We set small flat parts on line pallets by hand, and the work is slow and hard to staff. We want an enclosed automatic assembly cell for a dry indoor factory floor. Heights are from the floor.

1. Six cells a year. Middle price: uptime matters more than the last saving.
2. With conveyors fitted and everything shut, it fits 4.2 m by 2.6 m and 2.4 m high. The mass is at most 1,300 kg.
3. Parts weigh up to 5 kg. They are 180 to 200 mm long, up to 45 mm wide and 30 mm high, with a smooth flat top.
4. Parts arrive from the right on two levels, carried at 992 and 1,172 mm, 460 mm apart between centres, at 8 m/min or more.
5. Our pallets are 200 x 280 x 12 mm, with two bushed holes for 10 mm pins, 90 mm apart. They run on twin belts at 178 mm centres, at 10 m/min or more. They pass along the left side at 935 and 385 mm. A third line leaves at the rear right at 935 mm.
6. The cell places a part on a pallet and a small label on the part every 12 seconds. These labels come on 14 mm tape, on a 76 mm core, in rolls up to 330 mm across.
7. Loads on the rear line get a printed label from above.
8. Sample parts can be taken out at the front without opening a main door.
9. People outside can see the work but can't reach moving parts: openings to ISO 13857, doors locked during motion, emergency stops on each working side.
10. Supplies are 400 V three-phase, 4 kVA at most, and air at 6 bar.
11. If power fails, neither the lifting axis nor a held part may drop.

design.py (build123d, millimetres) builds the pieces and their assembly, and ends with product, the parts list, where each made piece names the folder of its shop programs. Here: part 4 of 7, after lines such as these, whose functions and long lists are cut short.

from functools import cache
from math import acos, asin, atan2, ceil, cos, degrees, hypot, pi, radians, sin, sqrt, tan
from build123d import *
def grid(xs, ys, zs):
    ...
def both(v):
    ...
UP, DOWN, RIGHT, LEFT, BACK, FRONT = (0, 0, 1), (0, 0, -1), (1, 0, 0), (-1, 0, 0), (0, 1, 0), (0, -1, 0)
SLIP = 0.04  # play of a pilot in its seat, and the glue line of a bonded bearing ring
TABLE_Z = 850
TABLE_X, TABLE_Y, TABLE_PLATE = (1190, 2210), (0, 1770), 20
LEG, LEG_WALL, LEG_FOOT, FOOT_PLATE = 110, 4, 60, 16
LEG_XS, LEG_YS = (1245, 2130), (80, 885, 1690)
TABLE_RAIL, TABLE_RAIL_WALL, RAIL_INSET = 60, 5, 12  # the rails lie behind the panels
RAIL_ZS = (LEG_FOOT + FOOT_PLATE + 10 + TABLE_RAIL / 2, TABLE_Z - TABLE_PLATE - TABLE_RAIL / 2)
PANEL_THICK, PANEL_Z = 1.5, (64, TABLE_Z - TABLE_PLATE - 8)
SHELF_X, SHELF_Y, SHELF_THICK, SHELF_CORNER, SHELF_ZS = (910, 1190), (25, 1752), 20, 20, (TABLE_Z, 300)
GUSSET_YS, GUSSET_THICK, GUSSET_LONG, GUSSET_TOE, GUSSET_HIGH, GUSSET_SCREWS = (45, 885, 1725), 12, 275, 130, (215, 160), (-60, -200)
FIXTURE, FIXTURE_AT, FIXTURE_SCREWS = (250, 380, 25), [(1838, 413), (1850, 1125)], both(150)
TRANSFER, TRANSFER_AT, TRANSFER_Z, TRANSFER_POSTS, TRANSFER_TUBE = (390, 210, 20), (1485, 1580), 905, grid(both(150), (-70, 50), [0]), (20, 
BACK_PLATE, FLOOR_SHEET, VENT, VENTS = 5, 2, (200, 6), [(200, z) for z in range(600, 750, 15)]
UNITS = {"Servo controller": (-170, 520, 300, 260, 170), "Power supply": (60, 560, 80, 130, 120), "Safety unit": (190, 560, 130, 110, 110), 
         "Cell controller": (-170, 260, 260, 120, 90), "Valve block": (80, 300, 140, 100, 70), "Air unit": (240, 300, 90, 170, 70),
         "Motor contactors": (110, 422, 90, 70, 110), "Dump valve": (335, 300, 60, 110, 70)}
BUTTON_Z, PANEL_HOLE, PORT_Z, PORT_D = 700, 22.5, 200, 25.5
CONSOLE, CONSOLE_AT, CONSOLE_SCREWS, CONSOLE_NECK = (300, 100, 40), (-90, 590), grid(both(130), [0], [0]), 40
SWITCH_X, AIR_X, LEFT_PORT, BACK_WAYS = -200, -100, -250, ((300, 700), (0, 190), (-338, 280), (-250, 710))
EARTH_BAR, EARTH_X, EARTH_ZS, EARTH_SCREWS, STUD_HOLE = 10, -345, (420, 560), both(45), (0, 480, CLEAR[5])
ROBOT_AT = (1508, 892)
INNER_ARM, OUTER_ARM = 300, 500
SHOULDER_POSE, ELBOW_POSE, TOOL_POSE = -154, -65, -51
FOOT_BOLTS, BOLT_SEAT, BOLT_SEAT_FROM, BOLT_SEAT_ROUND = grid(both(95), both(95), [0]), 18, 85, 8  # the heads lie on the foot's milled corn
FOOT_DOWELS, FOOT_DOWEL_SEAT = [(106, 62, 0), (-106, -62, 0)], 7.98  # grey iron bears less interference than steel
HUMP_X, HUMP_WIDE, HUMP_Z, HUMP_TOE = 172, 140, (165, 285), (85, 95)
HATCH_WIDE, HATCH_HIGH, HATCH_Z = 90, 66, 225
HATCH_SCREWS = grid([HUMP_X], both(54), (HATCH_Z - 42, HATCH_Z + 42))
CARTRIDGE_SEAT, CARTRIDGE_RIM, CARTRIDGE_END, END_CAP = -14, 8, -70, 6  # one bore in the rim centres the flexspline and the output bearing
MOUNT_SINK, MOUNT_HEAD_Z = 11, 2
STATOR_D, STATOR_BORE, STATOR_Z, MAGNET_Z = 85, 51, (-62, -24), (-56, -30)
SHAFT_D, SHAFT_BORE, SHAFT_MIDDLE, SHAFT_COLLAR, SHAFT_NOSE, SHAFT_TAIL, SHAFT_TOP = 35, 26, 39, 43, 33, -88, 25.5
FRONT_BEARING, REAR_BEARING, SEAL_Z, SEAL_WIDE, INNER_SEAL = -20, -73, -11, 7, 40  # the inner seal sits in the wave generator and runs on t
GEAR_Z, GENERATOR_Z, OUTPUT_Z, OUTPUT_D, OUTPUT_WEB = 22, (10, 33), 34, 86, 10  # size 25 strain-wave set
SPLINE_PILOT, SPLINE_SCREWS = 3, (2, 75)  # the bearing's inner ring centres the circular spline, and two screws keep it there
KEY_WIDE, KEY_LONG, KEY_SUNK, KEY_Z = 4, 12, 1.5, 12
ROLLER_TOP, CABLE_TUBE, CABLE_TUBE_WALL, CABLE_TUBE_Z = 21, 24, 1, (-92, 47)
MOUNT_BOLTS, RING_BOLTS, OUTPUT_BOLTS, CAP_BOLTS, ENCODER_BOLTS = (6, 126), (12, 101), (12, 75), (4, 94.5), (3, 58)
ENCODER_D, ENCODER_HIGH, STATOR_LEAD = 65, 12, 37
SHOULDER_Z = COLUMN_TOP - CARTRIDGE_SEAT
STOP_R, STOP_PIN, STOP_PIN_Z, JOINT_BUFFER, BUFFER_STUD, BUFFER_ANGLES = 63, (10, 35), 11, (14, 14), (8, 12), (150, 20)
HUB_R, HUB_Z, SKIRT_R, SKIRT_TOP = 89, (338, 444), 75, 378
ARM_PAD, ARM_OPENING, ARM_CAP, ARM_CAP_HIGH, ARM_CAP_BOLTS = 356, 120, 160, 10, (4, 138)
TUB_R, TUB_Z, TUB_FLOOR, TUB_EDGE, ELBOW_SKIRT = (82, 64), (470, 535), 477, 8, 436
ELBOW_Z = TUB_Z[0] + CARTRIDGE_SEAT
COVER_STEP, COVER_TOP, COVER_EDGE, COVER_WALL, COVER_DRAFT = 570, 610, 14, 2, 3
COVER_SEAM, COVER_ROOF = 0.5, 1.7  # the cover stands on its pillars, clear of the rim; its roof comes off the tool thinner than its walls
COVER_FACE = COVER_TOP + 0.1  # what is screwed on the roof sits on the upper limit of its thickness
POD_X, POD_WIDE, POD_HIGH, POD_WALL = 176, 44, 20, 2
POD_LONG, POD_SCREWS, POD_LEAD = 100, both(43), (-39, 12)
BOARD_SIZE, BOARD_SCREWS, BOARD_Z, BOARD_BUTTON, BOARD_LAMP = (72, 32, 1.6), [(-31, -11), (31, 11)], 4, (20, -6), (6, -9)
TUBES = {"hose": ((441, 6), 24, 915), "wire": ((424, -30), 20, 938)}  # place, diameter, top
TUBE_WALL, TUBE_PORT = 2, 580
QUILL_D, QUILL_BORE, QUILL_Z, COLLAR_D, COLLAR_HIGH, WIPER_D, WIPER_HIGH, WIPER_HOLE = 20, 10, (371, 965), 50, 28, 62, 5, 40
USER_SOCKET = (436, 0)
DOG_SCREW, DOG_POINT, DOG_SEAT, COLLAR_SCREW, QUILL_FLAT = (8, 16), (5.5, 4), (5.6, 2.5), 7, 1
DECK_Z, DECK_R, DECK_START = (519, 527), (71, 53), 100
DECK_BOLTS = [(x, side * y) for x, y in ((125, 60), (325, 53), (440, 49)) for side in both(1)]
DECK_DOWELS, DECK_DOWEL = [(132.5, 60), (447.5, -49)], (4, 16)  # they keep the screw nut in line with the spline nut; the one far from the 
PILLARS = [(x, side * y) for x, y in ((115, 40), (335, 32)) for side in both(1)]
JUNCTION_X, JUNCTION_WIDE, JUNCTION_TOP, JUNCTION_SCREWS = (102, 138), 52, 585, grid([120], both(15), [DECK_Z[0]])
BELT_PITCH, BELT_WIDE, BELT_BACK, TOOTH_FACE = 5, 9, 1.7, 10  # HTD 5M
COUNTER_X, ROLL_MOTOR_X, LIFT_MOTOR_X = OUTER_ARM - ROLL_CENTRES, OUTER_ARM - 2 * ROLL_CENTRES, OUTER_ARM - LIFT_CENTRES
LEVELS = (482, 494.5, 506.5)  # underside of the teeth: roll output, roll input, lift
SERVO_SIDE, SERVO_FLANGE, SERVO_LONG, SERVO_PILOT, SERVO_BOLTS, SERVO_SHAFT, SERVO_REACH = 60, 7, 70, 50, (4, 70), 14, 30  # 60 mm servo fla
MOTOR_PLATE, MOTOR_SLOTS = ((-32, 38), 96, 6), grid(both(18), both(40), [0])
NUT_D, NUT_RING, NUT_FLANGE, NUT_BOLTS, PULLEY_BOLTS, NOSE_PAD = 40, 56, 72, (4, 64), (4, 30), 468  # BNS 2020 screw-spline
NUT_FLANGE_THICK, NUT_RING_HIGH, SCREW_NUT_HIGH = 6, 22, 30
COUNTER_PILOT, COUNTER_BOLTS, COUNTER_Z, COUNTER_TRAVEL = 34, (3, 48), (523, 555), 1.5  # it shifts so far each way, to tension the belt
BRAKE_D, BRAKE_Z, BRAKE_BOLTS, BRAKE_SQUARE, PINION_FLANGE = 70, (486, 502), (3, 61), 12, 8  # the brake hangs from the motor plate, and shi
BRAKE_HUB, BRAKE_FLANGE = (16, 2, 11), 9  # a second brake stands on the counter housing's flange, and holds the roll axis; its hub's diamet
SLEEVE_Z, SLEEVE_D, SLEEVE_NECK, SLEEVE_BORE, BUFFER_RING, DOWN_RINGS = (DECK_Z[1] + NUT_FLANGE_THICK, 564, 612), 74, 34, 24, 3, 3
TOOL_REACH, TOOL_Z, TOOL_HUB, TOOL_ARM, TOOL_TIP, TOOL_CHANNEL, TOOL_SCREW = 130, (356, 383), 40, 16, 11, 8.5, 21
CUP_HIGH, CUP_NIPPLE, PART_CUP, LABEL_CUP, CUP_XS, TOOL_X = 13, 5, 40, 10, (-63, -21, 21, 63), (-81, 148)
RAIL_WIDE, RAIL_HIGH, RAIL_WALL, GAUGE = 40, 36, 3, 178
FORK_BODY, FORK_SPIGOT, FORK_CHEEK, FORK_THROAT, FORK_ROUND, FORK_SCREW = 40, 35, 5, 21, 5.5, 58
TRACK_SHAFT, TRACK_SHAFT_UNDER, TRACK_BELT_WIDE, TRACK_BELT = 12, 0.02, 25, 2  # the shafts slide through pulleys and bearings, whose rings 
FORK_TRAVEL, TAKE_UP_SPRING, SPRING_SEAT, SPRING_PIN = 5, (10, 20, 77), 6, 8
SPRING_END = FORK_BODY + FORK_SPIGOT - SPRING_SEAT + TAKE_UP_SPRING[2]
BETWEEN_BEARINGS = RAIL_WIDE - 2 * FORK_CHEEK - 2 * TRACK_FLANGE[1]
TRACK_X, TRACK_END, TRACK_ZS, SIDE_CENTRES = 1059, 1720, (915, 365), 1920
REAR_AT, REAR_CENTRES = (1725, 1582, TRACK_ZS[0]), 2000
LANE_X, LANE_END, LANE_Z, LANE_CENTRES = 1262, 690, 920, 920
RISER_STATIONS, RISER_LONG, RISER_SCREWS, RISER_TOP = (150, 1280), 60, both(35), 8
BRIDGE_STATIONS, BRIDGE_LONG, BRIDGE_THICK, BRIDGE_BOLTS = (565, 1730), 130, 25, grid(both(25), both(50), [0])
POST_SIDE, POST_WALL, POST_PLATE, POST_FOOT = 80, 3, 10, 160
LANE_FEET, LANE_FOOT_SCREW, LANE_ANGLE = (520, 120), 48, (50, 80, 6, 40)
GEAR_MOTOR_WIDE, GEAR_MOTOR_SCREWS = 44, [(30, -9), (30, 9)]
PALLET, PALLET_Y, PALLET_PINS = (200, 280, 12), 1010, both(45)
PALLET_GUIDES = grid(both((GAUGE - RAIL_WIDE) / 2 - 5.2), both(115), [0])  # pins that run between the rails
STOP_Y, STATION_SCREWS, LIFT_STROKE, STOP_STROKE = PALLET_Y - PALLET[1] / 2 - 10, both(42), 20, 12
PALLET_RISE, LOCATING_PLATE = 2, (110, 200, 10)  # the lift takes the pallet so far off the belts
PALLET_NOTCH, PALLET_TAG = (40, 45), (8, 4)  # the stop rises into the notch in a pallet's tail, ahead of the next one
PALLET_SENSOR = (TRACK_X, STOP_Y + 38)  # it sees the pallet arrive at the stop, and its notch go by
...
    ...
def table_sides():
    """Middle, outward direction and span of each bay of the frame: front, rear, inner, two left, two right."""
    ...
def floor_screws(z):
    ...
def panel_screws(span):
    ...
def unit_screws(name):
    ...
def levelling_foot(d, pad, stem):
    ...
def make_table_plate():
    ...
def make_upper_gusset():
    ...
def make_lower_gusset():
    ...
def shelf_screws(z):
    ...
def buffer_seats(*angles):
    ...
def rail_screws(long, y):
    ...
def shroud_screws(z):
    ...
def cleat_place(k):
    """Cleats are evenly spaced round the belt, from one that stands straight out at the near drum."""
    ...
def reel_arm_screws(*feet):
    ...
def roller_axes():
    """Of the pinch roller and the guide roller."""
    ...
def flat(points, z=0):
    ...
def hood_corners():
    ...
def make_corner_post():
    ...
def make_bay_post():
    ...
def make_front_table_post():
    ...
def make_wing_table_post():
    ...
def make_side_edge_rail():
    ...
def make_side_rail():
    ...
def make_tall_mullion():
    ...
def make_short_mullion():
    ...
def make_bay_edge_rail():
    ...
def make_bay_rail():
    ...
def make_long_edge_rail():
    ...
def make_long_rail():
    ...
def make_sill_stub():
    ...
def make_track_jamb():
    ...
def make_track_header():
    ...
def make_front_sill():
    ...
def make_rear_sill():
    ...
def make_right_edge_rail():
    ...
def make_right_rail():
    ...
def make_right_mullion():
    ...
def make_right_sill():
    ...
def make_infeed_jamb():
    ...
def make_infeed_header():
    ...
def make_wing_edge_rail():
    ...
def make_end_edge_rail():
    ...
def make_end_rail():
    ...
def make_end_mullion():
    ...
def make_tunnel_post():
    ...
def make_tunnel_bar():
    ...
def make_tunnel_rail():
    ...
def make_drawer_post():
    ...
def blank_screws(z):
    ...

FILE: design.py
@cache
def slot_nut():
    with BuildPart() as p:
        prism([(-8, 0), (-8, -2.2), (-4.4, -6), (4.4, -6), (8, -2.2), (8, 0)], *both(9), Plane.YZ)
        drill([(0, 0, 0)], DOWN, 6, 6)
    return p.part


@cache
def connector_bolt():
    with BuildPart() as p:
        stepped([(CORE_BORE - 0.1, -SLOT_LIP - BARREL_IN - 6, 0), (10.5, 0, 3)], edge=0)
    return p.part


@cache
def connector_barrel():
    with BuildPart() as p:
        pegs([(0, -BAR / 2, 0)], BACK, BARREL_D - SLIP, BAR)
        drill([(0, 0, -BARREL_D)], UP, CORE_BORE - 0.1, 2 * BARREL_D)
        drill([(0, -BAR / 2, 0)], BACK, 6, BAR / 2 - 0.5)
    return p.part


if __name__ == "__main__":
    WORLD, FLIP = Location(), Rot(180, 0, 0)

    def at(frames, points=((0, 0, 0),), way=UP):
        frames = frames if isinstance(frames, list) else [frames]
        return [f * (Pos(p) if way == UP else facing(p, way)) for f in frames for p in points]

    def lifted(frames, *heights):
        return at(frames, [(0, 0, z) for z in heights])

    def frame_at(origin, x_way, z_way):
        return Plane(origin, x_dir=x_way, z_dir=z_way).location

    legs = at(WORLD, grid(LEG_XS, LEG_YS, [0]))
    rails = [[frame_at((x, y, z), way, Vector(way).cross(Vector(UP))) * Pos(0, 0, -span / 2) for z in RAIL_ZS] for (x, y), way, span in table_sides()]
    bays = [frame_at((x, y, 0), Vector(UP).cross(Vector(way)), way) * Pos(0, 0, TABLE_RAIL / 2) for (x, y), way, _ in table_sides()]
    bay_thick = [PANEL_THICK] * 2 + [BACK_PLATE] + [PANEL_THICK] * 4
    unit_at = lambda name: at(bays[2], [(*UNITS[name][:2], BACK_PLATE)])
    gussets = [[frame_at((SHELF_X[1], y + GUSSET_THICK / 2, z - SHELF_THICK), RIGHT, FRONT) for y in GUSSET_YS] for z in SHELF_ZS]
    fixtures = at(WORLD, [(*xy, TABLE_Z) for xy in FIXTURE_AT])
    transfer = Pos(*TRANSFER_AT, TABLE_Z)
    buttons, switches = at(bays[1], [(0, BUTTON_Z, PANEL_THICK)]), at(bays[1], [(SWITCH_X, BUTTON_Z, PANEL_THICK)])
    glands = at(bays[1], [(SWITCH_X, PORT_Z, PANEL_THICK)]) + at(bays[3:5], [(LEFT_PORT, PORT_Z, PANEL_THICK)]) + at(bays[5:], [(0, BUTTON_Z, PANEL_THICK)])
    desk = bays[1] * Pos(*CONSOLE_AT, PANEL_THICK)
    air_valves, studs = at(bays[1], [(AIR_X, PORT_Z, PANEL_THICK)]), at(bays[:2] + bays[3:], [(*STUD_HOLE[:2], PANEL_THICK)])
    earth_bars = at(bays[2], [(EARTH_X, EARTH_ZS[0], BACK_PLATE)]) + [bays[2] * Pos(EARTH_X, EARTH_ZS[1]) * FLIP]
    table_floors = [Pos(sum(LEG_XS) / 2, y, RAIL_ZS[0] + TABLE_RAIL / 2) for (_, y), *_ in table_sides()[3:5]]

    base = Pos(*ROBOT_AT, TABLE_Z)
    inner = base * Rot(0, 0, SHOULDER_POSE)
    outer = inner * Pos(INNER_ARM, 0) * Rot(0, 0, ELBOW_POSE)
    nose = outer * Pos(OUTER_ARM, 0)
    tool = nose * Rot(0, 0, TOOL_POSE)
    fixed = [base * Pos(0, 0, SHOULDER_Z), outer * Pos(0, 0, ELBOW_Z) * FLIP]  # the cartridges' motor sides
    output = [inner * Pos(0, 0, SHOULDER_Z), inner * Pos(INNER_ARM, 0, ELBOW_Z) * FLIP]
    servos = [outer * Pos(x, 0, DECK_Z[1] + MOTOR_PLATE[2]) for x in (LIFT_MOTOR_X, ROLL_MOTOR_X)]
    nuts = [nose * Pos(0, 0, DECK_Z[1]), nose * Pos(0, 0, NOSE_PAD) * FLIP]
    arm_caps = [inner * Pos(0, 0, HUB_Z[1]), inner * Pos(INNER_ARM, 0, ARM_PAD) * FLIP]
    hatch = base * frame_at((HUMP_X, 0, HATCH_Z), BACK, RIGHT)
    counter, brake, pod = outer * Pos(COUNTER_X, 0), outer * Pos(LIFT_MOTOR_X, 0, BRAKE_Z[0]), outer * Pos(POD_X, 0, COVER_FACE)
    brakes = [brake, counter * Pos(0, 0, COUNTER_Z[1] + BRAKE_Z[1] - BRAKE_Z[0]) * FLIP]  # of lift and roll

    tracks = [Pos(TRACK_X, TRACK_END, z) * Rot(0, 0, -90) for z in TRACK_ZS] + [Pos(REAR_AT)]
    lane = Pos(LANE_X, LANE_END, LANE_Z) * Rot(0, 0, -90)
    runs = [(track * Pos(0, y), centres) for track, centres in zip(tracks, (SIDE_CENTRES, SIDE_CENTRES, REAR_CENTRES)) for y in both(GAUGE / 2)] + [(lane, LANE_CENTRES)]
    forks = [fork for run, centres in runs for fork in (run, run * Pos(centres, 0) * Rot(0, 180, 0))]
    axles = [fork * Rot(-90, 0, 0) for fork in forks]  # z along the shaft
    motor_axles = axles[::4]
    track_bearings = [axle * turn_round * Pos(0, 0, BETWEEN_BEARINGS / 2) for axle in axles for turn_round in (FLIP, WORLD)]  # flanges inside the fork
    spun = [axle * Rot(0, 0, 180) for axle in axles]  # the set screws face the open ends of the forks
    rail_at = [run * frame_at((FORK_BODY, 0, 0), BACK if k % 2 else FRONT, RIGHT) for k, (run, _) in enumerate(runs)]
    risers = at(tracks[:2], grid(RISER_STATIONS, [0], [0]))
    bridges = at(tracks[2], grid(BRIDGE_STATIONS, [0], [0]))
    posts = lifted(bridges, -TRACK_ZS[0])
    station, stop, pallet, reader = (Pos(*xy, z) for xy, z in (((TRACK_X, PALLET_Y), TABLE_Z), ((TRACK_X, STOP_Y), TABLE_Z), ((TRACK_X, PALLET_Y), PALLET_Z), (READER_AT, TABLE_Z)))
    lift_top = PALLET_Z + PALLET_RISE - LIFT_STROKE - TABLE_Z

    def through_rails(frames, long):
        outside = (GAUGE - RAIL_WIDE) / 2 + RAIL_WALL
        return [s for f in frames for s in at(f, rail_screws(long, -outside), FRONT) + at(f, rail_screws(long, outside), BACK)]

    infeeds = [Pos(xyz) for xyz in INFEEDS.values()]
    belt_planes = [f * frame_at((0, 0, 0), RIGHT, FRONT) for f in infeeds]  # x along the belt, y up, z along the drums
    idler_drums = at(belt_planes, [(DRUM_CENTRES, 0, 0)])
    hub_ends = [d * turn_round * Pos(0, 0, -DRUM_WIDE / 2) for d in idler_drums for turn_round in (WORLD, FLIP)]
    cheek_face, leg_line = INFEED_INSIDE / 2 + CHEEK_THICK, INFEED_INSIDE / 2 + CHEEK_THICK - INFEED_LEG / 2
    infeed_floor = [Pos(x, y, 0) for x, y, _ in INFEEDS.values()]
    sensor_plates = lifted(belt_planes, -cheek_face - INDEX_PLATE[2])
    mouth_plate = sensor_plates[0] * Pos(MOUTH_PLATE_X, SHROUD_ROW)
    infeed_legs = [at(floor, grid(xs, both(leg_line), [0])) for floor, xs in zip(infeed_floor, INFEED_LEGS.values())]
    infeed_sills = [[floor * frame_at((xs[0] + INFEED_LEG / 2, y, INFEED_LEG / 2), BACK, RIGHT) for y in both(leg_line)] for floor, xs in zip(infeed_floor, INFEED_LEGS.values())]
    lugs = [f * frame_at((x, side * cheek_face, 0), (-side, 0, 0), (0, side, 0)) for f, xs in zip(infeeds, INFEED_LEGS.values()) for x in xs for side in both(1)]

    def through_cheeks(xs):
        return [s for f in infeeds for s in at(f, grid(xs, [-cheek_face], [0]), FRONT) + at(f, grid(xs, [cheek_face], [0]), BACK)]

    stand_corners = grid(STAND_XS, STAND_YS[::2], [0])
    stand_toes = [Pos(x, y) * Rot(0, 0, 180 if x == STAND_XS[0] else 0) for x, y, _ in stand_corners]
    stand_feet = at(stand_toes, [(STAND_TOE, 0, 0)])
    stand_rails = [(i, j, z) for z in STAND_RAILS for i in (0, 1) for j in (0, 1)]
    stand_braces = [(j, z) for z in STAND_RAILS for j in (0, 1, 2) if (j, z) != (1, STAND_RAILS[1])]
    across_tape = lambda y, z, x=TAPE_X: frame_at((x, y, z), UP, LEFT)
    capstan, supply, take_up = across_tape(CAPSTAN_Y, TAPE_Z + CAPSTAN_D / 2), across_tape(*SUPPLY_AT, TAPE_X - 0.5), across_tape(*TAKE_UP_AT)
    steppers = lifted([capstan, take_up], TAPE_X - HEAD_X[0] - HEAD_WALL)
    lever_x = HEAD_X[0] - LEVER_GAP - LEVER[2]
    rollers = [across_tape(*axis, x) for axis, x in zip(roller_axes() + [RETURN_AT, HOLD_DOWN_AT], (lever_x, HEAD_X[0], REEL_ARM_X, REEL_ARM_X))]
    lever, nip_spring = frame_at((lever_x, *roller_axes()[1]), BACK, RIGHT), Pos(lever_x + LEVER[2] / 2, GUIDE_Y + NIP_SPRING_AT)
    reel_side, spindle = TAPE_ROOM / 2 + DISC_THICK, across_tape(*SUPPLY_AT, REEL_ARM_X)
    reel_arms = frame_at((REEL_ARM_X, 0, 0), BACK, RIGHT)

    mast = Pos(*COLUMN_AT, TABLE_Z)
    clamps = at(WORLD, [(*COLUMN_AT, z) for z in CLAMP_ZS])
    upright = lambda y: frame_at((0, y, 0), RIGHT, FRONT)  # x across, y up, z toward the front
    case, chassis_front, chassis = upright(CASE_Y + CASE_FACE), upright(CHASSIS_Y), upright(CHASSIS_Y + CHASSIS_THICK)
    hood = upright(CHASSIS_Y + CHASSIS_THICK + HOOD_DEEP)
    tamp = Pos(TAMP_X, CHASSIS_Y + CHASSIS_THICK + TAMP_SIZE[1] / 2)
    label_roll, latch = chassis * Pos(*ROLL_AT) * FLIP, Pos(*LATCH_AT, HOOD_Z[1])

    post = lambda x, y, z=0, angle=0: Pos(x, y, z) * Rot(0, 0, angle)
    along_x = lambda x, y, z, slot=UP: frame_at((x + BAR / 2, y, z), slot, RIGHT)  # from the bar at x
    along_y = lambda x, y, z, slot=UP: frame_at((x, y + BAR / 2, z), slot, BACK)
    pane_x = lambda x, y, z: frame_at((x + BAR / 2, y, z + BAR / 2), RIGHT, FRONT)
    pane_y = lambda x, y, z: frame_at((x, y + BAR / 2, z + BAR / 2), BACK, RIGHT)
    long_walls = FRONT_Y, REAR_Y
    guard_bars = {  # name: piece, places, which ends carry a screw or bolt whose head lies in the next bar's slot
        "Corner post": (make_corner_post(), [post(LEFT_X, FRONT_Y), post(LEFT_X, REAR_Y, 0, -90), post(END_X, REAR_Y, 0, 180), post(END_X, NOTCH_Y, 0, 90)], ()),
        "Bay post": (make_bay_post(), [post(BAY_X, FRONT_Y), post(BAY_X, REAR_Y, 0, 180), post(WING_X, NOTCH_Y), post(WING_X, REAR_Y, 0, 180)], ()),
        "Front table post": (make_front_table_post(), [post(RIGHT_X, FRONT_Y, TABLE_Z, 90)], ()),
        "Wing table post": (make_wing_table_post(), [post(RIGHT_X, y, TABLE_Z, 180) for y in (NOTCH_Y, REAR_Y)], ()),
        "Side edge rail": (make_side_edge_rail(), [along_y(LEFT_X, FRONT_Y, FLOOR_Z), along_y(LEFT_X, FRONT_Y, TOP_Z, DOWN), along_y(BAY_X, FRONT_Y, FLOOR_Z, DOWN)], (0, 1)),
        "Side rail": (make_side_rail(), [along_y(LEFT_X, FRONT_Y, SILL_Z), along_y(LEFT_X, FRONT_Y, MID_Z, DOWN)], (0, 1)),
        "Tall mullion": (make_tall_mullion(), [post(LEFT_X, MULLION_Y, SILL_Z + BAR / 2, 90)], (0, 1)),
        "Short mullion": (make_short_mullion(), [post(x, MULLION_Y, MID_Z + BAR / 2, 90) for x in (LEFT_X, RIGHT_X)], (0, 1)),
        "Bay edge rail": (make_bay_edge_rail(), [along_x(LEFT_X, y, *level) for y in long_walls for level in ((FLOOR_Z, UP), (TOP_Z, DOWN))], (0, 1)),
        "Bay rail": (make_bay_rail(), [along_x(LEFT_X, y, z) for y in long_walls for z in (SILL_Z, MID_Z)], (0, 1)),
        "Long edge rail": (make_long_edge_rail(), [along_x(BAY_X, y, TOP_Z, DOWN) for y in long_walls], (0, 1)),
        "Long rail": (make_long_rail(), [along_x(BAY_X, y, MID_Z, DOWN) for y in long_walls], (0, 1)),
        "Sill stub": (make_sill_stub(), [along_x(BAY_X, y, SILL_Z) for y in long_walls] + [along_y(RIGHT_X, y, SILL_Z) for y in INFEED_JAMBS[1::2]], (0, 1)),
        "Track jamb": (make_track_jamb(), [post(JAMB_X, FRONT_Y, TABLE_Z), post(JAMB_X, REAR_Y, TABLE_Z), post(TUNNEL_XS[0], REAR_Y, TABLE_Z)], ()),
        "Track header": (make_track_header(), [along_x(JAMB_X, y, TRACK_HEADER_Z) for y in long_walls], (0, 1)),
        "Front sill": (make_front_sill(), [along_x(TUNNEL_XS[1], FRONT_Y, SILL_Z)], (0, 1)),
        "Rear sill": (make_rear_sill(), [along_x(TUNNEL_XS[0], REAR_Y, SILL_Z)], (0, 1)),
        "Right edge rail": (make_right_edge_rail(), [along_y(RIGHT_X, FRONT_Y, TOP_Z, DOWN)], (0, 1)),
        "Right rail": (make_right_rail(), [along_y(RIGHT_X, FRONT_Y, MID_Z)], (0, 1)),
        "Right mullion": (make_right_mullion(), [post(RIGHT_X, MULLION_Y, INFEED_HEADER_Z + BAR / 2, 90)], (0, 1)),
        "Right sill": (make_right_sill(), [along_y(RIGHT_X, FRONT_Y, SILL_Z)], (0, 1)),
        "Infeed jamb": (make_infeed_jamb(), [post(RIGHT_X, y, TABLE_Z, 90) for y in INFEED_JAMBS], ()),
        "Infeed header": (make_infeed_header(), [along_y(RIGHT_X, y, INFEED_HEADER_Z) for y in INFEED_JAMBS[::2]], (0, 1)),
        "Wing edge rail": (make_wing_edge_rail(), [along_x(WING_X, y, *level) for y in (NOTCH_Y, REAR_Y) for level in ((FLOOR_Z, UP), (TOP_Z, DOWN))], (0, 1)),
        "End edge rail": (make_end_edge_rail(), [along_y(END_X, NOTCH_Y, FLOOR_Z), along_y(END_X, NOTCH_Y, TOP_Z, DOWN)], (0, 1)),
        "End rail": (make_end_rail(), [along_y(END_X, NOTCH_Y, z) for z in (SILL_Z, END_HEADER_Z)], (0, 1)),
        "End mullion": (make_end_mullion(), [post(END_X, END_MULLION_Y, SILL_Z + BAR / 2, -90)], (1,)),
        "Tunnel post": (make_tunnel_post(), [post(x, FRONT_Y, TABLE_Z, 180) for x in TUNNEL_XS], ()),
        "Tunnel bar": (make_tunnel_bar(), [along_x(TUNNEL_XS[0], FRONT_Y, TUNNEL_ZS[1], UP), along_x(TUNNEL_XS[0], TUNNEL_Y, TUNNEL_ZS[0], BACK), along_x(TUNNEL_XS[0], TUNNEL_Y, TUNNEL_ZS[1], DOWN)], (0, 1)),
        "Tunnel rail": (make_tunnel_rail(), [frame_at((TUNNEL_XS[i], FRONT_Y - BAR / 2, TUNNEL_ZS[j]), slot, FRONT) for i, j, slot in ((1, 0, UP), (1, 1, LEFT), (0, 1, DOWN), (0, 0, RIGHT))], (0,)),
        "Drawer post": (make_drawer_post(), [post(x, TUNNEL_Y, TUNNEL_ZS[0] - BAR / 2, angle) for x, angle in zip(TUNNEL_XS, (0, 180))], ()),
    }
    bar_ends = [(f"{name}-{k + 1}", f * (Pos(0, 0, bar.bounding_box().max.Z) if end else Rot(0, 180, 0)) * Pos(0, 0, SLOT_LIP), QUICK_ENDS.get(name) == end)
                for name, (bar, frames, ends) in guard_bars.items() for k, f in enumerate(frames) for end in ends]
    bar_screws, bar_bolts = ([(owner, f) for owner, f, quick in bar_ends if quick == kind] for kind in (False, True))
    doors = [frame_at((LEFT_X, MULLION_Y - way[1] * DOOR_REACH[0], DOOR_Z), way, RIGHT) for way in (BACK, FRONT)] + [frame_at((REAR_DOOR_X + PIVOT_IN, REAR_Y, DOOR_Z), RIGHT, FRONT)]
    pivots = [frame_at((*tuple(f.position)[:2], z), f.x_axis.direction, way) for f in doors for z, way in ((SILL_Z + BAR / 2, UP), (MID_Z - BAR / 2, DOWN))]
    locks = [f * Pos(reach, LOCK_RISE, BAR / 2) for f, reach in zip(doors, DOOR_REACH)]
    door_stops = [f * Pos(reach, rise, BAR / 2) for f, reach in zip(doors, DOOR_REACH) for rise in DOOR_STOPS]
    upright_ribs = [f * frame_at((x, 0, DOOR_THICK / 2), BACK, RIGHT) for f, reach in zip(doors, DOOR_REACH) for x in (0, reach - RIB_IN)]
    cross_ribs = [f * frame_at(((reach - RIB_IN) / 2, y, DOOR_THICK / 2), RIGHT, FRONT) for f, reach in zip(doors, DOOR_REACH) for y in both((RIB_LONG - DOOR_THICK) / 2)]
    stop_boxes = [frame_at((LEFT_X - BAR / 2, MULLION_Y, STOP_BOX_AT[0]), FRONT, LEFT), frame_at((STOP_BOX_AT[1], FRONT_Y - BAR / 2, SILL_Z), UP, FRONT), frame_at((END_X + BAR / 2, STOP_BOX_AT[2], END_HEADER_Z), UP, RIGHT)]
    blank, drawer_tail = upright(REAR_Y), Pos(sum(TUNNEL_XS) / 2, DRAWER_BUFFER_Y, TUNNEL_ZS[0] - PANE / 2)
    drawer_sensor, drawer_target = Pos(*DRAWER_SWITCH_AT, TABLE_Z), Pos(DRAWER_SWITCH_AT[0], DRAWER_MAGNET_Y, TUNNEL_ZS[0] - PANE / 2)
    ties = [frame_at((RIGHT_X + BAR / 2, y, z), UP, LEFT) for y in (NOTCH_Y, REAR_Y) for z in TIE_ZS]

    # Where the copies of each piece stand
    places = {
        "Table leg": lifted(legs, LEG_FOOT + FOOT_PLATE),
        "Leg plate": lifted(legs, LEG_FOOT),
        "Leg head": lifted(legs, TABLE_Z - TABLE_PLATE - FOOT_PLATE),
        "Table foot": legs,
        "Table foot nut": lifted(legs, LEG_FOOT - 14.8),
        "Table end rail": sum(rails[:3], []),
        "Table side rail": sum(rails[3:], []),
        "Upper gusset": gussets[0],
        "Lower gusset": gussets[1],
        "Table plate": lifted(WORLD, TABLE_Z - TABLE_PLATE),
        "Table screw": lifted(legs, TABLE_Z),
        "Table floor": table_floors,
        "Floor screw": at(table_floors, floor_screws(FLOOR_SHEET)),
        "Shelf": lifted(WORLD, *[z - SHELF_THICK for z in SHELF_ZS]),
        "Shelf screw": at(WORLD, [q for z in SHELF_ZS for q in shelf_screws(z)]),
        "Front panel": bays[:1],
        "Rear panel": bays[1:2],
        "Back plate": bays[2:3],
        "Left panel": bays[3:5],
        "Right panel": bays[5:],
        "Panel screw": [s for bay, thick, side in zip(bays, bay_thick, table_sides()) for s in at(bay * Pos(0, 0, thick), panel_screws(side[2]))],
        "Servo controller": unit_at("Servo controller"),
        "Power supply": unit_at("Power supply"),
        "Safety unit": unit_at("Safety unit"),
        "Cell controller": unit_at("Cell controller"),
        "Valve block": unit_at("Valve block"),
        "Air unit": unit_at("Air unit"),
        "Motor contactors": unit_at("Motor contactors"),
        "Dump valve": unit_at("Dump valve"),
        "Unit screw": at(bays[2] * Pos(0, 0, 2), [q for name in UNITS for q in unit_screws(name)]),
        "Large grommet": at(bays[2], [(*way, 0) for way in BACK_WAYS]),
        "Earth bar": earth_bars,
        "Earth screw": at(earth_bars, grid([0], EARTH_SCREWS, [EARTH_BAR])),
        "Earth stud": studs,
        "Earth nut": lifted(studs, -PANEL_THICK - 4.7),
        "Stop button": buttons,
        "Console": [desk],
        "Main switch": switches,
        "Air valve": air_valves,
        "Button nut": lifted(buttons + switches + air_valves, -PANEL_THICK - 5),
        "Cable gland": glands,
        "Gland nut": lifted(glands, -PANEL_THICK - 5),
        "Fixture plate": fixtures,
        "Fixture screw": at(fixtures, grid([0], FIXTURE_SCREWS, [FIXTURE[2]])),
        "Transfer post": at(transfer, TRANSFER_POSTS),
        "Transfer plate": lifted(transfer, TRANSFER_Z - TABLE_Z),
        "Transfer screw": at(transfer * Pos(0, 0, TRANSFER_Z - TABLE_Z + TRANSFER[2]), TRANSFER_POSTS),
        "Robot base": [base],
        "Base dowel": at(base, [(x, y, -10) for x, y, _ in FOOT_DOWELS]),
        "Base bolt": at(lifted(base, BOLT_SEAT), FOOT_BOLTS),
        "Base hatch": [hatch],
        "Hatch screw": at(base, [(x + 2, y, z) for x, y, z in HATCH_SCREWS], RIGHT),
        "Encoder battery": [hatch],
        "Motor housing": fixed,
        "End cap": fixed,
        "End cap screw": at(fixed, bolt_circle(*CAP_BOLTS, CARTRIDGE_END - END_CAP, 45), DOWN),
        "Joint stator": fixed,
        "Joint rotor": lifted(fixed, MAGNET_Z[0]),
        "Rotor shaft": fixed,
        "Rotor bearing inner": lifted(fixed, FRONT_BEARING, REAR_BEARING),

        "Rotor bearing outer": lifted(fixed, FRONT_BEARING, REAR_BEARING),
        "Lip seal": lifted(fixed, SEAL_Z),
        "Inner seal": lifted(fixed, GENERATOR_Z[1] - SEAL_WIDE),
        "Grease ring": lifted(fixed, -0.6),
        "Generator key": at(fixed, [(SHAFT_NOSE / 2 - KEY_SUNK, 0, KEY_Z)]),
        "Shoulder flexspline": fixed[:1],
        "Shoulder generator": fixed[:1],
        "Shoulder spline ring": output[:1],
        "Elbow flexspline": fixed[1:],
        "Elbow generator": fixed[1:],
        "Elbow spline ring": output[1:],
        "Output bearing outer": fixed,
        "Output bearing inner": output,
        "Ring screw": at(fixed, bolt_circle(*RING_BOLTS, ROLLER_TOP)),
        "Spline screw": at(output, bolt_circle(*SPLINE_SCREWS, OUTPUT_Z, 15)),
        "Output screw": at(output, bolt_circle(*OUTPUT_BOLTS, OUTPUT_Z + OUTPUT_WEB)),
        "Cartridge screw": at(fixed, bolt_circle(*MOUNT_BOLTS, MOUNT_HEAD_Z)),
        "Joint buffer": [seat for f, angle in zip(fixed, BUFFER_ANGLES) for seat in at(f, buffer_seats(angle))],
        "Stop pin": at(output, [(-STOP_R, 0, STOP_PIN_Z)]),
        "Encoder head": lifted(fixed, CARTRIDGE_END - END_CAP),
        "Encoder ring": lifted(fixed, SHAFT_TAIL + 1),
        "Encoder screw": at(fixed, bolt_circle(*ENCODER_BOLTS, CARTRIDGE_END - END_CAP - ENCODER_HIGH, 60), DOWN),
        "Cable tube": lifted(output, CABLE_TUBE_Z[0]),
        "Tube bush": [f * end for f in output for end in (Pos(0, 0, CABLE_TUBE_Z[1]), Pos(0, 0, CABLE_TUBE_Z[0]) * FLIP)],
        "Inner arm": [inner],
        "Arm cap": arm_caps,
        "Arm cap screw": at(arm_caps, bolt_circle(*ARM_CAP_BOLTS, 5, 45)),
        "Outer arm": [outer],
        "User socket": [outer * Pos(*USER_SOCKET, TUB_Z[0]) * FLIP],
        "User socket nut": at(outer, [(*USER_SOCKET, TUB_FLOOR)]),
        "Nut ring": nuts,
        "Screw nut": nuts[:1],
        "Spline nut": nuts[1:],
        "Quill": lifted(tool, QUILL_Z[0]),
        "Nut ring screw": at(nuts[1], bolt_circle(*NUT_BOLTS, NUT_FLANGE_THICK, 45)),
        "Stop sleeve": lifted(nose, SLEEVE_Z[0]),
        "Sleeve screw": at(nose, bolt_circle(*NUT_BOLTS, SLEEVE_Z[1], 45)),
        "Quill buffer": lifted(nose, *[SLEEVE_Z[2] + k * BUFFER_RING for k in range(DOWN_RINGS)]) + lifted(tool, TOOL_Z[1]),
        "Roll pulley": lifted(nose, LEVELS[0]),
        "Roll pulley screw": at(nose, bolt_circle(*PULLEY_BOLTS, LEVELS[0] + TOOTH_FACE, 45)),
        "Lift pulley": lifted(nose, LEVELS[2]),
        "Lift pulley screw": at(nose, bolt_circle(*PULLEY_BOLTS, LEVELS[2], 45), DOWN),
        "Deck": lifted(outer, DECK_Z[0]),
        "Deck screw": at(outer, [(x, y, DECK_Z[1]) for x, y in DECK_BOLTS]),
        "Deck dowel": at(outer, flat(DECK_DOWELS, DECK_Z[1] - DECK_DOWEL[1])),
        "Motor plate": lifted(servos, -MOTOR_PLATE[2]),
        "Motor plate screw": at(servos, MOTOR_SLOTS),
        "Servo stator": servos,
        "Servo rotor": servos,
        "Servo screw": at(servos, bolt_circle(*SERVO_BOLTS, SERVO_FLANGE, 45)),
        "Lift pinion": at(outer, [(LIFT_MOTOR_X, 0, LEVELS[2])]),
        "Lift pinion screw": at(outer, [(LIFT_MOTOR_X + SERVO_SHAFT / 2 - 1 + 8, 0, LEVELS[2] + 5)], RIGHT),
        "Roll pinion": at(outer, [(ROLL_MOTOR_X, 0, LEVELS[1])]),
        "Roll pinion screw": at(outer, [(ROLL_MOTOR_X + SERVO_SHAFT / 2 - 1 + 8, 0, LEVELS[1] + 21)], RIGHT),
        "Counter shaft": lifted(counter, LEVELS[0]),
        "Counter wheel": lifted(counter, LEVELS[1]),
        "Counter housing": lifted(counter, DECK_Z[1]),
        "Counter housing screw": at(counter, bolt_circle(*COUNTER_BOLTS, DECK_Z[1] + 6, 60)),
        "Counter bearing inner": lifted(counter, COUNTER_Z[0], COUNTER_Z[1] - 8),
        "Counter bearing outer": lifted(counter, COUNTER_Z[0], COUNTER_Z[1] - 8),
        "Counter spacer": lifted(counter, COUNTER_Z[0] + 8),
        "Brake hub": lifted(counter, COUNTER_Z[1]),
        "Counter screw": lifted(counter, COUNTER_Z[1] + BRAKE_HUB[2]),
        "Roll belt": at(outer, [(COUNTER_X, 0, LEVELS[0] + 5), (ROLL_MOTOR_X, 0, LEVELS[1] + 5)]),
        "Lift belt": at(outer, [(LIFT_MOTOR_X, 0, LEVELS[2] + 5)]),
        "Brake body": brakes,
        "Brake disc": brakes,
        "Brake screw": at(brakes, bolt_circle(*BRAKE_BOLTS, 0), DOWN),
        "Brake standoff": at(brake, bolt_circle(*BRAKE_BOLTS, BRAKE_Z[1] - BRAKE_Z[0])),
        "Cover pillar": at(outer, [(x, y, DECK_Z[1]) for x, y in PILLARS]),
        "Arm junction": [outer],
        "Pillar screw": at(outer, [(x, y, DECK_Z[0]) for x, y in PILLARS] + JUNCTION_SCREWS, DOWN),
        "Hose tube": at(outer, [(*TUBES["hose"][0], DECK_Z[0])]),
        "Wire tube": at(outer, [(*TUBES["wire"][0], DECK_Z[0])]),
        "Hose gland": at(outer, [(*TUBES["hose"][0], TUBES["hose"][2])]),
        "Port sleeve": at(outer, [(TUBES["hose"][0][0] - 8, TUBES["hose"][0][1], TUBE_PORT)], LEFT),
        "Tube cap": at(outer, [(*TUBES["wire"][0], TUBES["wire"][2])]),
        "Arm cover": [outer],
        "Cover screw": at(outer, [(x, y, COVER_FACE) for x, y in PILLARS]),
        "Wiper ring": lifted(nose, COVER_FACE),
        "Brake pod": [pod],
        "Brake board": lifted(pod, BOARD_Z),
        "Pod screw": at(pod, grid(POD_SCREWS, [0], [POD_HIGH - POD_WALL])),
        "Pod nut": at(pod, grid(POD_SCREWS, [0], [COVER_TOP - COVER_ROOF - COVER_FACE]), DOWN),
        "Board screw": at(pod, [(x, y, BOARD_Z) for x, y in BOARD_SCREWS], DOWN),
        "Quill collar": lifted(tool, QUILL_Z[1] - COLLAR_HIGH),
        "Collar screw": at(tool, [(QUILL_D / 2 - DOG_SEAT[1] + DOG_SCREW[1], 0, QUILL_Z[1] - COLLAR_HIGH + COLLAR_SCREW)], RIGHT),
        "Rotary union": lifted(tool, QUILL_Z[1]),
        "Quill gasket": lifted(tool, QUILL_Z[0] - 1.1),
        "Vacuum head": lifted(tool, TOOL_Z[0]),
        "Head plug": [tool * facing((x, 0, TOOL_Z[0] + TOOL_CHANNEL), way) for x, way in zip(TOOL_X, (LEFT, RIGHT))],
        "Head screw": at(tool, [(QUILL_FLAT - QUILL_D / 2 + DOG_SEAT[1] - DOG_SCREW[1], 0, TOOL_Z[0] + TOOL_SCREW)], LEFT),
        "Part cup": at(tool, grid(CUP_XS, [0], [TOOL_Z[0]])),
        "Label cup": at(tool, [(TOOL_REACH, 0, TOOL_Z[0])]),
        "Side track rail": rail_at[:4],
        "Rear track rail": rail_at[4:6],
        "Lane rail": rail_at[6:],
        "Pulley fork": forks,
        "Fork screw": [fork * facing((FORK_SCREW, side * RAIL_WIDE / 2, 0), (0, side, 0)) for fork, side in zip(forks, (-1, -1, 1, 1) * 4)],
        "Belt spring": at(forks[1::2], [(SPRING_END, 0, 0)], LEFT),
        "Belt spring pin": at(forks[1::2], [(SPRING_END + SPRING_PIN / 2, -RAIL_WIDE / 2, 0)], BACK),
        "Track bearing inner": track_bearings,
        "Track bearing outer": track_bearings,
        "Track pulley": spun,
        "Track pulley screw": at(spun, [(TRACK_SHAFT / 2 - 1 + 10, 0, 0)], RIGHT),
        "Idler shaft": spun[1::2],
        "Cross shaft": spun[:12:4],
        "Lane shaft": spun[12:13],
        "Side track belt": axles[0:8:2],
        "Rear track belt": axles[8:12:2],
        "Lane belt": axles[12:13],
        "Track motor": lifted(motor_axles, -RAIL_WIDE / 2),
        "Track motor sleeve": lifted(spun[::4], -RAIL_WIDE / 2),
        "Track motor screw": at(motor_axles, [(x, y, -RAIL_WIDE / 2 - GEAR_MOTOR_WIDE) for x, y in GEAR_MOTOR_SCREWS], DOWN),
        "Track riser": risers,
        "Riser screw": at(risers, grid([0], RISER_SCREWS, [RISER_TOP - 9])),
        "Track bridge": bridges,
        "Rail screw": through_rails(risers, RISER_LONG) + through_rails(bridges, BRIDGE_LONG),
        "Track post": lifted(posts, POST_PLATE),
        "Post head": lifted(bridges, RISER_TOP - BRIDGE_THICK - POST_PLATE),
        "Post foot": posts,
        "Bridge screw": at(lifted(bridges, RISER_TOP - BRIDGE_THICK - POST_PLATE), BRIDGE_BOLTS, DOWN),
        "Lane foot": [frame_at((LANE_X + RAIL_WIDE / 2, y, TABLE_Z), RIGHT, FRONT) for y in LANE_FEET],
        "Lane foot screw": at(WORLD, grid([LANE_X + LANE_FOOT_SCREW], LANE_FEET, [TABLE_Z + LANE_ANGLE[2]])),
        "Lane screw": at(WORLD, grid([LANE_X + RAIL_WIDE / 2 - RAIL_WALL], LANE_FEET, [LANE_Z]), LEFT),
        "Pallet": [pallet],
        "Pallet bush": at(pallet, grid([0], PALLET_PINS, [0])),
        "Pallet guide": at(lifted(pallet, PALLET[2] - 22), PALLET_GUIDES),
        "Pallet tag": at(pallet, [(PALLET[0] / 2 - PALLET_TAG[1], 0, PALLET[2] / 2)], RIGHT),
        "Lift cylinder": [station],
        "Lift table": [station],
        "Locating plate": lifted(station, lift_top - 10),
        "Locating screw": at(station, grid([0], both(18), [lift_top])),
        "Locating pin": at(station, grid([0], PALLET_PINS, [lift_top - 10])),
        "Stop cylinder": [stop],
        "Stop rod": [stop],
        "Station screw": at([station, stop], grid(STATION_SCREWS, [0], [8])),
        "Pallet reader": [reader],
        "Tamp sensor": [Pos(*TAMP_SENSOR, TABLE_Z)],
        "Reader screw": at(lifted(reader, 10), READER_SCREWS),
        "Infeed cheek": lifted(belt_planes, INFEED_INSIDE / 2, -cheek_face),
        "Slider bed": [f * Pos(0, 0, DRUM_D / 2) * FLIP for f in infeeds],
        "Bed screw": through_cheeks(BED_SCREWS),
        "Drum motor core": belt_planes,
        "Drum motor shell": belt_planes,
        "Idler drum": lifted(idler_drums, -DRUM_WIDE / 2),
        "Drum hub": hub_ends,
        "Drum bearing inner": hub_ends,
        "Drum bearing outer": hub_ends,
        "Drum axle": idler_drums,
        "Axle screw": lifted(through_cheeks([DRUM_CENTRES]), CAM_THICK),
        "Belt eccentric": lifted(idler_drums, cheek_face, -cheek_face - CAM_THICK),
        "Infeed shroud": [infeeds[0] * frame_at((x, 0, side * SHROUD_BACK), RIGHT, (0, 0, -side)) for x, side in SHROUDS],
        "Sensor plate": sensor_plates + [mouth_plate],
        "Laser sensor": at(sensor_plates, flat(INDEX_SENSORS), DOWN) + [Pos(*PALLET_SENSOR, TABLE_Z - SHELF_THICK) * FLIP] + at(mouth_plate, flat(INDEX_SENSORS[:1]), DOWN),
        "Drum shim": lifted(hub_ends, -2),
        "Infeed belt": belt_planes,
        "Cleat": [f * cleat_place(k) for f in belt_planes for k in range(CLEATS)],
        "Low infeed leg": infeed_legs[0],
        "High infeed leg": infeed_legs[1],
        "Low infeed sill": infeed_sills[0],
        "High infeed sill": infeed_sills[1],
        "Infeed brace": [Pos(x0, y0) * frame_at((x, INFEED_LEG / 2 - leg_line, z), RIGHT, BACK) for (x0, y0, z0), xs in zip(INFEEDS.values(), INFEED_LEGS.values()) for x in xs for z in (INFEED_LEG / 2, z0 - INFEED_BRACE)],
        "Infeed lug": lugs,
        "Lug screw": at(lugs, [(x, 1.2 * x, LUG[1]) for x in LUG_SCREWS]) + at(sensor_plates, INDEX_SCREWS, DOWN)
                     + at(belt_planes[0], shroud_screws(cheek_face + SHROUD_THICK)) + at(belt_planes[0], shroud_screws(-cheek_face - SHROUD_THICK), DOWN) + at(mouth_plate, INDEX_SCREWS, DOWN),
        "Stand leg": at(Pos(0, 0, STAND_FOOT[1]), stand_corners),
        "Stand middle leg": at(WORLD, grid(STAND_XS, STAND_YS[1:2], [STAND_RAILS[0] - STAND_TUBE / 2])),
        "Stand rail": [frame_at((STAND_XS[i], STAND_YS[j] + STAND_TUBE / 2, z), RIGHT, BACK) for i, j, z in stand_rails],
        "Stand brace": [frame_at((STAND_XS[0] + STAND_TUBE / 2, STAND_YS[j], z), BACK, RIGHT) for j, z in stand_braces],
        "Stand toe": lifted(stand_toes, STAND_FOOT[0]),
        "Stand deck": lifted(WORLD, STAND_TOP - STAND_DECK),
        "Stand foot": stand_feet,
        "Stand foot nut": lifted(stand_feet, STAND_FOOT[1]),
        "Feeder plinth": [Pos(sum(PLINTH_X) / 2, sum(PLINTH_Y) / 2, PLINTH_TOP) * FLIP],
        "Small grommet": at(Pos(0, 0, PLINTH_TOP - PLINTH_SHEET), [(*TAKE_UP_WAY, 0), (*SENSOR_WAY, 0)]),
        "Plinth post": at(Pos(0, 0, STAND_TOP), PLINTH_POSTS),
        "Plinth screw": at(Pos(0, 0, PLINTH_TOP), PLINTH_POSTS),
        "Stand deck screw": at(Pos(0, 0, STAND_TOP - STAND_DECK), PLINTH_POSTS, DOWN),
        "Feeder head": [WORLD],
        "Feeder insert": at(WORLD, HEAD_SCREWS, DOWN) + rollers[1:2],
        "Hatch insert": at(WORLD, HEAD_HATCH_SCREWS, RIGHT),
        "Feeder head screw": at(Pos(0, 0, -PLINTH_SHEET), HEAD_SCREWS, DOWN),
        "Head hatch": [frame_at((HEAD_X[1], 0, 0), BACK, RIGHT)],
        "Head hatch screw": at(Pos(2, 0, 0), HEAD_HATCH_SCREWS, RIGHT),
        "Stepper case": steppers,
        "Stepper output": steppers,
        "Capstan motor screw": at(steppers[0], bolt_circle(*STEPPER_BOLTS, HEAD_WALL - 2, 45)),
        "Take-up motor screw": at(steppers[1], bolt_circle(*STEPPER_BOLTS, REEL_ARM_THICK, 45)),
        "Capstan": [capstan],
        "Capstan screw": at(capstan, [(STEPPER_SHAFT / 2 - 0.5 + 8, 0, -CAPSTAN_WIDE / 2 - 4.5)], RIGHT),
        "Pinch roller": lifted(rollers[0], 0.5),
        "Guide roller": lifted(rollers[1], 2 * LEVER_GAP + LEVER[2]) + lifted(rollers[2:], 0.5),
        "Roller screw": rollers[:1] + rollers[2:],
        "Lever screw": rollers[1:2],
        "Pinch lever": [lever],
        "Nip spring": lifted(nip_spring, NIP_SPRING_Z[0]),
        "Nip screw": [nip_spring * Pos(0, 0, PLINTH_TOP - PLINTH_SHEET) * FLIP],
        "Nip nut": lifted(nip_spring, PLINTH_TOP),
        "Pick bed": [Pos(HEAD_X[0], 0, TAPE_Z - BED_DROP)],
        "Pick bed screw": at(WORLD, grid([HEAD_X[0] + HEAD_WALL], PICK_BED_SCREWS, [TAPE_Z - BED_DROP - PICK_BED[2] / 2]), RIGHT),
        "Label sensor": [Pos(TAPE_X, PICK_Y, TAPE_Z - BED_DROP - PICK_BED[2]) * FLIP],
        "Peel post": [reel_arms],
        "Peel blade": [reel_arms * Pos(0, TAPE_Z)],
        "Peel screw": at(reel_arms, grid(PEEL_SCREWS, [TAPE_Z - PICK_BED[2] / 2], [REEL_ARM_THICK])),
        "Supply arm": [reel_arms],
        "Take-up arm": [reel_arms],
        "Reel arm screw": at(Pos(0, 0, -PLINTH_SHEET), reel_arm_screws(SUPPLY_FOOT, PEEL_FOOT, TAKE_UP_FOOT), DOWN),
        "Reel spindle": [spindle],
        "Spindle nut": lifted(spindle, -REEL_ARM_THICK - 5),
        "Supply core": [supply],
        "Supply disc": lifted(supply, -reel_side),
        "Supply cover": lifted(supply, TAPE_ROOM / 2),
        "Tape roll": lifted(supply, -7),
        "Drag washer": lifted(supply, reel_side, -reel_side - 2.5),
        "Drag spring": [spindle],
        "Take-up core": [take_up],
        "Take-up disc": lifted(take_up, -reel_side),
        "Take-up cover": lifted(take_up, TAPE_ROOM / 2),
        "Take-up screw": at(take_up, [(STEPPER_SHAFT / 2 - 0.5 + 10, 0, 0)], RIGHT),
        "Reel screw": at([supply, take_up], bolt_circle(*REEL_BOLTS, -reel_side, 60), DOWN),
        "Reel magnet": at([supply, take_up], bolt_circle(*REEL_BOLTS, TAPE_ROOM / 2 - REEL_MAGNET[1], 30)),
        "Mast socket": [mast],
        "Socket screw": at(mast, bolt_circle(*SOCKET_BOLTS, SOCKET_FLANGE[1], 45)),
        "Mast": lifted(mast, 5),
        "Mast grommet": [Pos(*COLUMN_AT, MAST_WAY)],
        "Mast screw": at(mast, [(MAST_D / 2 + 10, 0, 32)], RIGHT) + at(mast, [(0, -MAST_D / 2 - 10, 32)], FRONT),
        "Mast cap": [Pos(*COLUMN_AT, MAST_TOP)],
        "Mast clamp": clamps,
        "Clamp screw": at(at(clamps, [(12, 0, 0)]), CLAMP_SCREWS, LEFT),
        "Clamp bolt": at(at(clamps, [(0, CASE_FACE, 0)]), CLAMP_BOLTS, BACK),
        "Case front": [case],
        "Case grommet": at(case, [(COLUMN_AT[0], MAST_WAY, 0)]),
        "Case wall": lifted(chassis_front, 0.5),
        "Case roof": lifted(chassis_front, 0.5),
        "Case post": at(chassis_front, flat(CASE_POSTS)),
        "Case screw": at(case, flat(CASE_POSTS, CASE_FACE)),
        "Labeller chassis": [chassis],
        "Chassis screw": at(chassis, flat(CASE_POSTS), DOWN),
        "Red hood bar": at(hood, flat(hood_corners()[:2], HOOD_SHEET)),
        "Hood bar": at(hood, flat(hood_corners()[2:], HOOD_SHEET)),
        "Chassis bolt": at(chassis_front, flat(hood_corners() + ENGINE_SCREWS + TAMP_SCREWS)),
        "Labeller hood": [hood * Pos(sum(HOOD_X) / 2, sum(HOOD_Z) / 2)],
        "Hood screw": at(hood, flat(hood_corners()), DOWN),
        "Hood handle": [latch],
        "Handle screw": at(latch, grid([0], LATCH_SCREWS, [-HOOD_SHEET]), DOWN),
        "Print engine": [chassis],
        "Roll spindle": [label_roll],
        "Spindle screw": at(chassis_front, flat([ROLL_AT])),
        "Label roll": lifted(label_roll, 12),
        "Roll collar": lifted(label_roll, ROLL_WIDE + 12.5),
        "Label controller": [chassis_front],
        "Label controller screw": at(chassis_front, flat(LABEL_UNIT_SCREWS, 2)),
        "Tamp cylinder": [tamp],
        "Tamp rod": [tamp],
        "Tamp pad": lifted(tamp, PAD_Z),
        "Pad screw": at(tamp, grid(both(17), [0], [PAD_Z + PAD[2] + 12])),
        "Valve box": [Pos(0, CHASSIS_Y)],
        "Box insert": at(chassis_front, flat(VALVE_BOX_SCREWS), DOWN),
        "Tamp valve": [chassis_front],
        "Valve box screw": at(chassis, flat(VALVE_BOX_SCREWS + TAMP_VALVE_SCREWS), DOWN),
        "Corner post": guard_bars["Corner post"][1],
        "Bay post": guard_bars["Bay post"][1],
        "Front table post": guard_bars["Front table post"][1],
        "Wing table post": guard_bars["Wing table post"][1],
        "Side edge rail": guard_bars["Side edge rail"][1],
        "Side rail": guard_bars["Side rail"][1],
        "Tall mullion": guard_bars["Tall mullion"][1],
        "Short mullion": guard_bars["Short mullion"][1],
        "Bay edge rail": guard_bars["Bay edge rail"][1],
        "Bay rail": guard_bars["Bay rail"][1],
        "Long edge rail": guard_bars["Long edge rail"][1],
        "Long rail": guard_bars["Long rail"][1],
        "Sill stub": guard_bars["Sill stub"][1],
        "Track jamb": guard_bars["Track jamb"][1],
        "Track header": guard_bars["Track header"][1],
        "Front sill": guard_bars["Front sill"][1],
        "Rear sill": guard_bars["Rear sill"][1],
        "Right edge rail": guard_bars["Right edge rail"][1],
        "Right rail": guard_bars["Right rail"][1],
        "Right mullion": guard_bars["Right mullion"][1],
        "Right sill": guard_bars["Right sill"][1],
        "Infeed jamb": guard_bars["Infeed jamb"][1],
        "Infeed header": guard_bars["Infeed header"][1],
        "Wing edge rail": guard_bars["Wing edge rail"][1],
        "End edge rail": guard_bars["End edge rail"][1],
        "End rail": guard_bars["End rail"][1],
        "End mullion": guard_bars["End mullion"][1],
        "Tunnel post": guard_bars["Tunnel post"][1],
        "Tunnel bar": guard_bars["Tunnel bar"][1],
        "Tunnel rail": guard_bars["Tunnel rail"][1],
        "Drawer post": guard_bars["Drawer post"][1],
        "Side lower pane": [pane_y(LEFT_X, FRONT_Y, FLOOR_Z)],
        "Side door": doors[:2],
        "Rear door": doors[2:],

        "Upright rib": upright_ribs + [frame_at((REAR_DOOR_X - BAR / 2, REAR_Y - PANE / 2, DOOR_Z), UP, RIGHT)],
        "Side door rib": cross_ribs[:4],
        "Rear door rib": cross_ribs[4:],
        "Pivot bush": pivots,
        "Pivot clip": [f * Pos(0, 0, k % 2 * DOOR_PLAY) for k, f in enumerate(pivots)],
        "Guard lock": locks,
        "Lock screw": at(locks, grid([0], LOCK_SCREWS, [-BAR]), DOWN) + at(door_stops, [(0, 0, -BAR)], DOWN) + at(stop_boxes, grid([0], STOP_BOX_SCREWS, [-BAR]), DOWN),
        "Lock strike": locks,
        "Strike screw": at(lifted(locks, -(BAR + DOOR_THICK) / 2), STRIKE_SCREWS, DOWN),
        "Door stop": door_stops,
        "Stop box": stop_boxes,
        "Device screw": at(lifted(desk, -PANEL_THICK), CONSOLE_SCREWS, DOWN) + at(blank, blank_screws(-PANE / 2), DOWN),
        "Drawer switch": [drawer_sensor],
        "Drawer switch screw": at(lifted(drawer_sensor, DRAWER_SWITCH[2]), DRAWER_SWITCH_SCREWS),
        "Drawer magnet": [drawer_target],
        "Magnet screw": at(lifted(drawer_target, PANE), DRAWER_SWITCH_SCREWS) + lifted(drawer_tail, PANE),
        "Drawer buffer": [drawer_tail],
        "Drawer stop": at(drawer_tail, [(0, -DRAWER_BUFFER[0] / 2 - DRAWER_TRAVEL, (PANE - BAR) / 2)]),
        "Top pane": [pane_y(x, y, MID_Z) for x, y in ((LEFT_X, FRONT_Y), (LEFT_X, MULLION_Y), (RIGHT_X, FRONT_Y))],
        "Bay lower pane": [pane_x(LEFT_X, y, FLOOR_Z) for y in long_walls],
        "Bay pane": [pane_x(LEFT_X, y, SILL_Z) for y in long_walls],
        "Bay top pane": [pane_x(LEFT_X, y, MID_Z) for y in long_walls],
        "Long top pane": [pane_x(BAY_X, y, MID_Z) for y in long_walls],
        "Front pane": [pane_x(BAY_X, FRONT_Y, SILL_Z)],
        "Rear pane": [pane_x(BAY_X, REAR_Y, SILL_Z)],
        "Blanking pane": [blank],
        "Infeed pane": [pane_y(RIGHT_X, INFEED_JAMBS[2], TABLE_Z - BAR / 2), pane_y(RIGHT_X, INFEED_JAMBS[0], INFEEDS["low"][2] + SHROUD_BACK - BAR / 2)],
        "Right pane": [pane_y(RIGHT_X, FRONT_Y, SILL_Z)],
        "Right corner pane": [pane_y(RIGHT_X, MULLION_Y, SILL_Z)],
        "Right top pane": [pane_y(RIGHT_X, MULLION_Y, MID_Z)],
        "Wing pane": [pane_x(WING_X, y, FLOOR_Z) for y in (NOTCH_Y, REAR_Y)],
        "End lower pane": [pane_y(END_X, NOTCH_Y, FLOOR_Z)],
        "End upper pane": [pane_y(END_X, NOTCH_Y, END_HEADER_Z)],
        "End side pane": [pane_y(END_X, NOTCH_Y, SILL_Z)],
        "Tunnel side": [pane_y(x + (SLOT_WIDE - PANE) / 2, TUNNEL_Y, TUNNEL_ZS[0]) for x in TUNNEL_XS],
        "Tunnel roof": [frame_at((TUNNEL_XS[0] + BAR / 2, TUNNEL_Y + BAR / 2, TUNNEL_ZS[1] - (SLOT_WIDE - PANE) / 2), BACK, DOWN)],
        "Drawer floor": [frame_at((TUNNEL_XS[0] + BAR / 2, TUNNEL_Y + BAR / 2, TUNNEL_ZS[0]), BACK, DOWN)],
        "Drawer front": [pane_x(TUNNEL_XS[0], TUNNEL_Y, TUNNEL_ZS[0])],
        "Profile screw": [f for _, f in bar_screws],
        "Connector bolt": [f for _, f in bar_bolts],
        "Connector barrel": lifted([f for _, f in bar_bolts], -SLOT_LIP - BARREL_IN),
        "Connector screw": at([f for _, f in bar_bolts], [(0, -(CORE_BORE - 0.1) / 2 - BARREL_SCREW, -SLOT_LIP - BARREL_IN)], FRONT),
        "Guard foot screw": at(Pos(0, 0, TABLE_Z - TABLE_PLATE), GUARD_FEET, DOWN),
        "Tie screw": lifted(ties, SLOT_LIP),
        "Slot nut": lifted(ties, -SLOT_LIP),
        "Post cap": [Pos(*tuple(f.position)[:2], GUARD_HIGH - POST_CAP) for name in ("Corner post", "Bay post", "Front table post", "Wing table post") for f in guard_bars[name][1]],
    }

    assembly = Compound(children=[
        *[place * make_table_leg() for place in places["Table leg"]],  # Table leg
        *[place * make_leg_plate() for place in places["Leg plate"]],  # Leg plate
        *[place * make_leg_head() for place in places["Leg head"]],  # Leg head
        *[place * levelling_foot(100, 26, 110) for place in places["Table foot"]],  # Table foot
        *[place * nut(16, 24, 14.8) for place in places["Table foot nut"]],  # Table foot nut
        *[place * make_table_end_rail() for place in places["Table end rail"]],  # Table end rail
        *[place * make_table_side_rail() for place in places["Table side rail"]],  # Table side rail
        *[place * make_upper_gusset() for place in places["Upper gusset"]],  # Upper gusset
        *[place * make_lower_gusset() for place in places["Lower gusset"]],  # Lower gusset
        *[place * make_table_plate() for place in places["Table plate"]],  # Table plate
